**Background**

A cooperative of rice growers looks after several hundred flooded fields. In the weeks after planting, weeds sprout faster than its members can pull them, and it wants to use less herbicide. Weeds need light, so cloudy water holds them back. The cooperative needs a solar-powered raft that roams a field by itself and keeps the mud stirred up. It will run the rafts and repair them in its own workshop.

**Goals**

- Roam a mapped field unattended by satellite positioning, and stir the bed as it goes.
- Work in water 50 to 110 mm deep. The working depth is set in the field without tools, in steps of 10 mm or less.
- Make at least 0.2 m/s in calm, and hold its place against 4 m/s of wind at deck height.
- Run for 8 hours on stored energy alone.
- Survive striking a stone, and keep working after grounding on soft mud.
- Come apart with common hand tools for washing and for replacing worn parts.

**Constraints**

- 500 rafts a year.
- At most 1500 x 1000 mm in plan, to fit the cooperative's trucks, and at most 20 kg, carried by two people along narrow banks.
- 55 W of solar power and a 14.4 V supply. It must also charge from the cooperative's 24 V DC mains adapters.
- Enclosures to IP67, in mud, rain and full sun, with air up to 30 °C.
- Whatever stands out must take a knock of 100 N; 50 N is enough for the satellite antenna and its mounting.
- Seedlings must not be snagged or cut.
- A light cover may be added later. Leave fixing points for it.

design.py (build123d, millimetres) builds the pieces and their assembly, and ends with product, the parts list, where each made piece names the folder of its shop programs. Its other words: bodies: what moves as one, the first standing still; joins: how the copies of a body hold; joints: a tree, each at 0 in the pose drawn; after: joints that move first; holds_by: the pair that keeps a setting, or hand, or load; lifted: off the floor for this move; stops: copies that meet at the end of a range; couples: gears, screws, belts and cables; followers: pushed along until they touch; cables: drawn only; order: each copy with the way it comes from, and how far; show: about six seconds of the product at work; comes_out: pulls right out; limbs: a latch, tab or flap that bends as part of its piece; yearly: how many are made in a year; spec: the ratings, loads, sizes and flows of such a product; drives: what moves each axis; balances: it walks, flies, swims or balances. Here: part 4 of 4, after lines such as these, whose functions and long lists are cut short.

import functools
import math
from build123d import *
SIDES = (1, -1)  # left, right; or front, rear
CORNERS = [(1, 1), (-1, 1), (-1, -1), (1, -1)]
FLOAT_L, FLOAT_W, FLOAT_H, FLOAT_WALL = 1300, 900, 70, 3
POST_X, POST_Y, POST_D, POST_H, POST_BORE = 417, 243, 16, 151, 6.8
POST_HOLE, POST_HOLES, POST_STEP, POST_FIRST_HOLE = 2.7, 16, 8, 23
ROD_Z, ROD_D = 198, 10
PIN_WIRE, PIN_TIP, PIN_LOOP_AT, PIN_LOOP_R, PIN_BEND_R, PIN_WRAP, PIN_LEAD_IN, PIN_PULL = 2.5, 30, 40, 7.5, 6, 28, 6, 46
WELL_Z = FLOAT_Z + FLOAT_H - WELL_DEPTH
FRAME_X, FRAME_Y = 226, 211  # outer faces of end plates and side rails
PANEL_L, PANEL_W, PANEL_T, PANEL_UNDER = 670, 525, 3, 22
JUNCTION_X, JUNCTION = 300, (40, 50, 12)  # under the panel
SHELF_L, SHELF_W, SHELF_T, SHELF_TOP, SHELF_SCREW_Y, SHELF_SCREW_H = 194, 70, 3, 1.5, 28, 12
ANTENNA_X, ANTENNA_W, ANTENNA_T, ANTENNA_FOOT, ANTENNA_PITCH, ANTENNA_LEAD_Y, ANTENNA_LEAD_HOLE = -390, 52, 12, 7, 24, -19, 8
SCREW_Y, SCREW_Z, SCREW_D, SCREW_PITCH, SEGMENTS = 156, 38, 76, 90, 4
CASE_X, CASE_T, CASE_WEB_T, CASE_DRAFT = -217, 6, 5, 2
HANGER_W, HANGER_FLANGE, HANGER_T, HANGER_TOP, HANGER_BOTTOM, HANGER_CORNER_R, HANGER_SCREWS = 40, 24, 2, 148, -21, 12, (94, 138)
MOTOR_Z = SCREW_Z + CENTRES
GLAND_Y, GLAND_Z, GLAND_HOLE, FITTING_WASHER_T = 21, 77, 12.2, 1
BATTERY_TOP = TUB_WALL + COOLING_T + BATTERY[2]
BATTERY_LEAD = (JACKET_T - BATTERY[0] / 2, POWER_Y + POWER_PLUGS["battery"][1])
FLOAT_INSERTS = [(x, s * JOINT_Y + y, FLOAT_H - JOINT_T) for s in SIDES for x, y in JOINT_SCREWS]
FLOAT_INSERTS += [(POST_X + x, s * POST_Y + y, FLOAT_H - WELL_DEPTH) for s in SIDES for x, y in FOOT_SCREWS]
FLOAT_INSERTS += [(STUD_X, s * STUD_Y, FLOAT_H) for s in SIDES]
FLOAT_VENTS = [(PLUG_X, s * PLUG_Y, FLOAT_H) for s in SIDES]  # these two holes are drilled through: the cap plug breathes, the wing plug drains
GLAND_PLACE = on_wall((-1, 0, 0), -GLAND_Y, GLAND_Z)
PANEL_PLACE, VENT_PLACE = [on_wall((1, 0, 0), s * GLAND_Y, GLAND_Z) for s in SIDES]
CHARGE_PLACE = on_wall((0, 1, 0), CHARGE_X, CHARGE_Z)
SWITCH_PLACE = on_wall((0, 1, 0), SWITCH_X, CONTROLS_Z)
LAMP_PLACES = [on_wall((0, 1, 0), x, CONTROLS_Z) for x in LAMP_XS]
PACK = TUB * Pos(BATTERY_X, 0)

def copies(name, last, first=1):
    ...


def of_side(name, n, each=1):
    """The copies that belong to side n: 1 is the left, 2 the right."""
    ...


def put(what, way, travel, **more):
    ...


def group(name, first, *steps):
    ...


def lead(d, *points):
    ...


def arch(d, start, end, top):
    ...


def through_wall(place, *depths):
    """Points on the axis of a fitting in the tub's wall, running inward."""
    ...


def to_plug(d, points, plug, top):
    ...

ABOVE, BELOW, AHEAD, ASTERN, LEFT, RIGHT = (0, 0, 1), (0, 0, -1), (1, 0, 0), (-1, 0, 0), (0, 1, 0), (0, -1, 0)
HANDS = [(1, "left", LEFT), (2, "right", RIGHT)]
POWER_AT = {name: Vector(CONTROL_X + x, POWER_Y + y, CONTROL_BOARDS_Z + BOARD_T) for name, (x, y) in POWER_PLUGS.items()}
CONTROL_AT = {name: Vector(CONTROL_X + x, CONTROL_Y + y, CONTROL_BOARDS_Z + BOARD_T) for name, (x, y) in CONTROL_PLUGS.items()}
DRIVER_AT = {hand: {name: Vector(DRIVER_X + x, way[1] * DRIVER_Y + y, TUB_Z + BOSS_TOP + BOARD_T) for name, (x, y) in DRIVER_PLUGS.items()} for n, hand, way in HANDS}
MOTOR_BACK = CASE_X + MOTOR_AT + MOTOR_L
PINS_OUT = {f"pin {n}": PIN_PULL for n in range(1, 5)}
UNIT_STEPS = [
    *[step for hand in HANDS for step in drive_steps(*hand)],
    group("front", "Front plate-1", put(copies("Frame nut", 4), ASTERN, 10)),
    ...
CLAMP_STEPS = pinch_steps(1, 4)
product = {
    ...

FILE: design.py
    # Rails: panel 22 V, 2.5 A, or the mains charger 24 V, 2.5 A, into the charger on the power board; battery 14.4 V through a plug with two contacts a pole and a 20 A fuse: 13.9 A at the rated load, and no more in a jam;
    #   drive rail 14.4 V, 2 x 6.8 A, which the drivers keep to by their duty, behind the 16 A relay, whose coil the main switch feeds and the controller releases;
    #   logic rail 14.4 V, 0.3 A, behind the main switch; 3.3 V, 0.5 A from it on the control board; 5 V on each driver board.
    # Each motor (6.8 A rated, 10 A peak): the bridge on its driver board, by a three-core lead; its Hall sensors: that board, by a five-core lead.
    # Each driver board: drive rail from the power board, speed commands from the control board. There is no brake and no fan.
    # Main switch, which is the stop: power board. Lamps and antenna: control board, which carries the receiver, inertial unit and radio.
    "cables": [
        arch(6, (PACK * Pos(*BATTERY_LEAD, BATTERY_TOP)).position, POWER_AT["battery"], 180),
        lead(5, (Vector(JUNCTION_X, GLAND_Y, ROD_Z + PANEL_UNDER - JUNCTION[2]), BELOW), (Vector(JUNCTION_X, GLAND_Y, 184), BELOW), (Vector(JUNCTION_X - 22, GLAND_Y, 162), ASTERN),
             *through_wall(PANEL_PLACE, -46)),
        to_plug(4, through_wall(PANEL_PLACE, 18, 30), POWER_AT["panel"], 174),
        to_plug(4, through_wall(CHARGE_PLACE, 18, 30), POWER_AT["charger"], 172),
        to_plug(3, through_wall(SWITCH_PLACE, 32, 45), POWER_AT["switch"], 172),
        arch(4, POWER_AT["link"], CONTROL_AT["link"], 168),
        to_plug(3.5, [(Vector(ANTENNA_X, ANTENNA_LEAD_Y, ROD_Z + SHELF_TOP), BELOW), (Vector(ANTENNA_X + 14, ANTENNA_LEAD_Y, 185), AHEAD), (Vector(-FRAME_X - 80, ANTENNA_LEAD_Y, 185), AHEAD),
                      *through_wall(GLAND_PLACE, -26, 14)], CONTROL_AT["antenna"], 170),
        *[to_plug(2.5, through_wall(place, 17.5, 30), CONTROL_AT["lamps"] + Vector(0, s * 2.5, 0), 164 - s * 2) for place, s in zip(LAMP_PLACES, SIDES)],
        *[arch(5, POWER_AT[hand], DRIVER_AT[hand]["supply"], top) for hand, top in (("left", 180), ("right", 192))],
        *[arch(4, CONTROL_AT[hand], DRIVER_AT[hand]["signal"], top) for hand, top in (("left", 196), ("right", 170))],
        *[lead(d, (Vector(MOTOR_BACK, way[1] * SCREW_Y + shift, MOTOR_Z), AHEAD), (DRIVER_AT[hand][plug] + Vector(0, 0, 8), BELOW), (DRIVER_AT[hand][plug], BELOW))
          for n, hand, way in HANDS for plug, d, shift in (("phases", 5, -9), ("hall", 4, 9))],
    ],
    "order": [
        *UNIT_STEPS,
        *[group(f"half {n}", f"Float half-{n}", put(of_side("Float insert", n, len(FLOAT_INSERTS)) + of_side("Vent insert", n, len(FLOAT_VENTS)), ABOVE, 25)) for n in (1, 2)],  # a driving mandrel screws each in flush
        *[group(f"{hand} plate", f"Joint plate-{n}", put(f"Hood nut-{n}", BELOW, 10)) for n, hand, way in HANDS],
        {"put": ["@half 1"]}, put("@half 2", ASTERN, 20), put("@left plate", ABOVE, 15), put("@right plate", ABOVE, 15), put(copies("Joint screw", 18), ABOVE, 15),
        put(copies("Post", 4), ABOVE, 30), put(copies("Post foot", 4), ABOVE, POST_H + 5), put(copies("Foot screw", 16), ABOVE, 25),
        put(copies("Hood screw", 4), ABOVE, 15), put(copies("Plug washer", 4), ABOVE, 10), put(copies("Wing plug", 2) + copies("Cap plug", 2), ABOVE, 15),
        put("@drive unit", ABOVE, WELL_Z + POST_H + 5),  # the clamps slide on the rods to meet the posts, and the pins turn them upright; then they are made fast
        *[put(f"Snap pin-{n}", (0, k, 0), PIN_PULL) for n, (i, k) in enumerate(CORNERS, 1)],
        *CLAMP_STEPS,
    ],
    "show": [
        {"move": PINS_OUT, "seconds": 0.5},
        {"move": {"height": 4 * POST_STEP}, "seconds": 0.8},
        {"move": dict.fromkeys(PINS_OUT, 0), "seconds": 0.5},
        {"move": {"switch": 2.5}, "seconds": 0.2},
        {"move": {"left screw": -1440, "right screw": 1440}, "seconds": 2, "steady": True},  # ahead
        {"move": {"left screw": -2160, "right screw": 720}, "seconds": 1, "steady": True},  # turning
        {"move": {"left screw": -2880, "right screw": 1440}, "seconds": 1, "steady": True},
    ],
    "spec": {
        "size": [FLOAT_L, FLOAT_W, None], "grams": 16000,  # the mass is an estimate: about 16 kg, ready to work
        "volts": 14.4, "watts": 55, "ip": 67,
        "loads": [  # a screw that strikes a stone; knocks on what stands out. The antenna's arm is no handle: it bears 50 N
            {"joint": "left screw", "newton_metres": 2.25},
            {"on": "Post-1", "newtons": 100, "way": list(LEFT), "at": [POST_X, POST_Y, WELL_Z + POST_H]},
            {"on": "Gear case-1", "newtons": 100, "way": list(AHEAD), "at": [CASE_X, SCREW_Y, SCREW_Z]},
            {"on": "Tail hanger-1", "newtons": 100, "way": list(ASTERN), "at": [FRAME_X + HANGER_T, SCREW_Y, SCREW_Z]},
            {"on": "Antenna-1", "newtons": 50, "at": [ANTENNA_X, 0, ROD_Z + SHELF_TOP + ANTENNA_FOOT + ANTENNA_T]},
        ],
    },
}
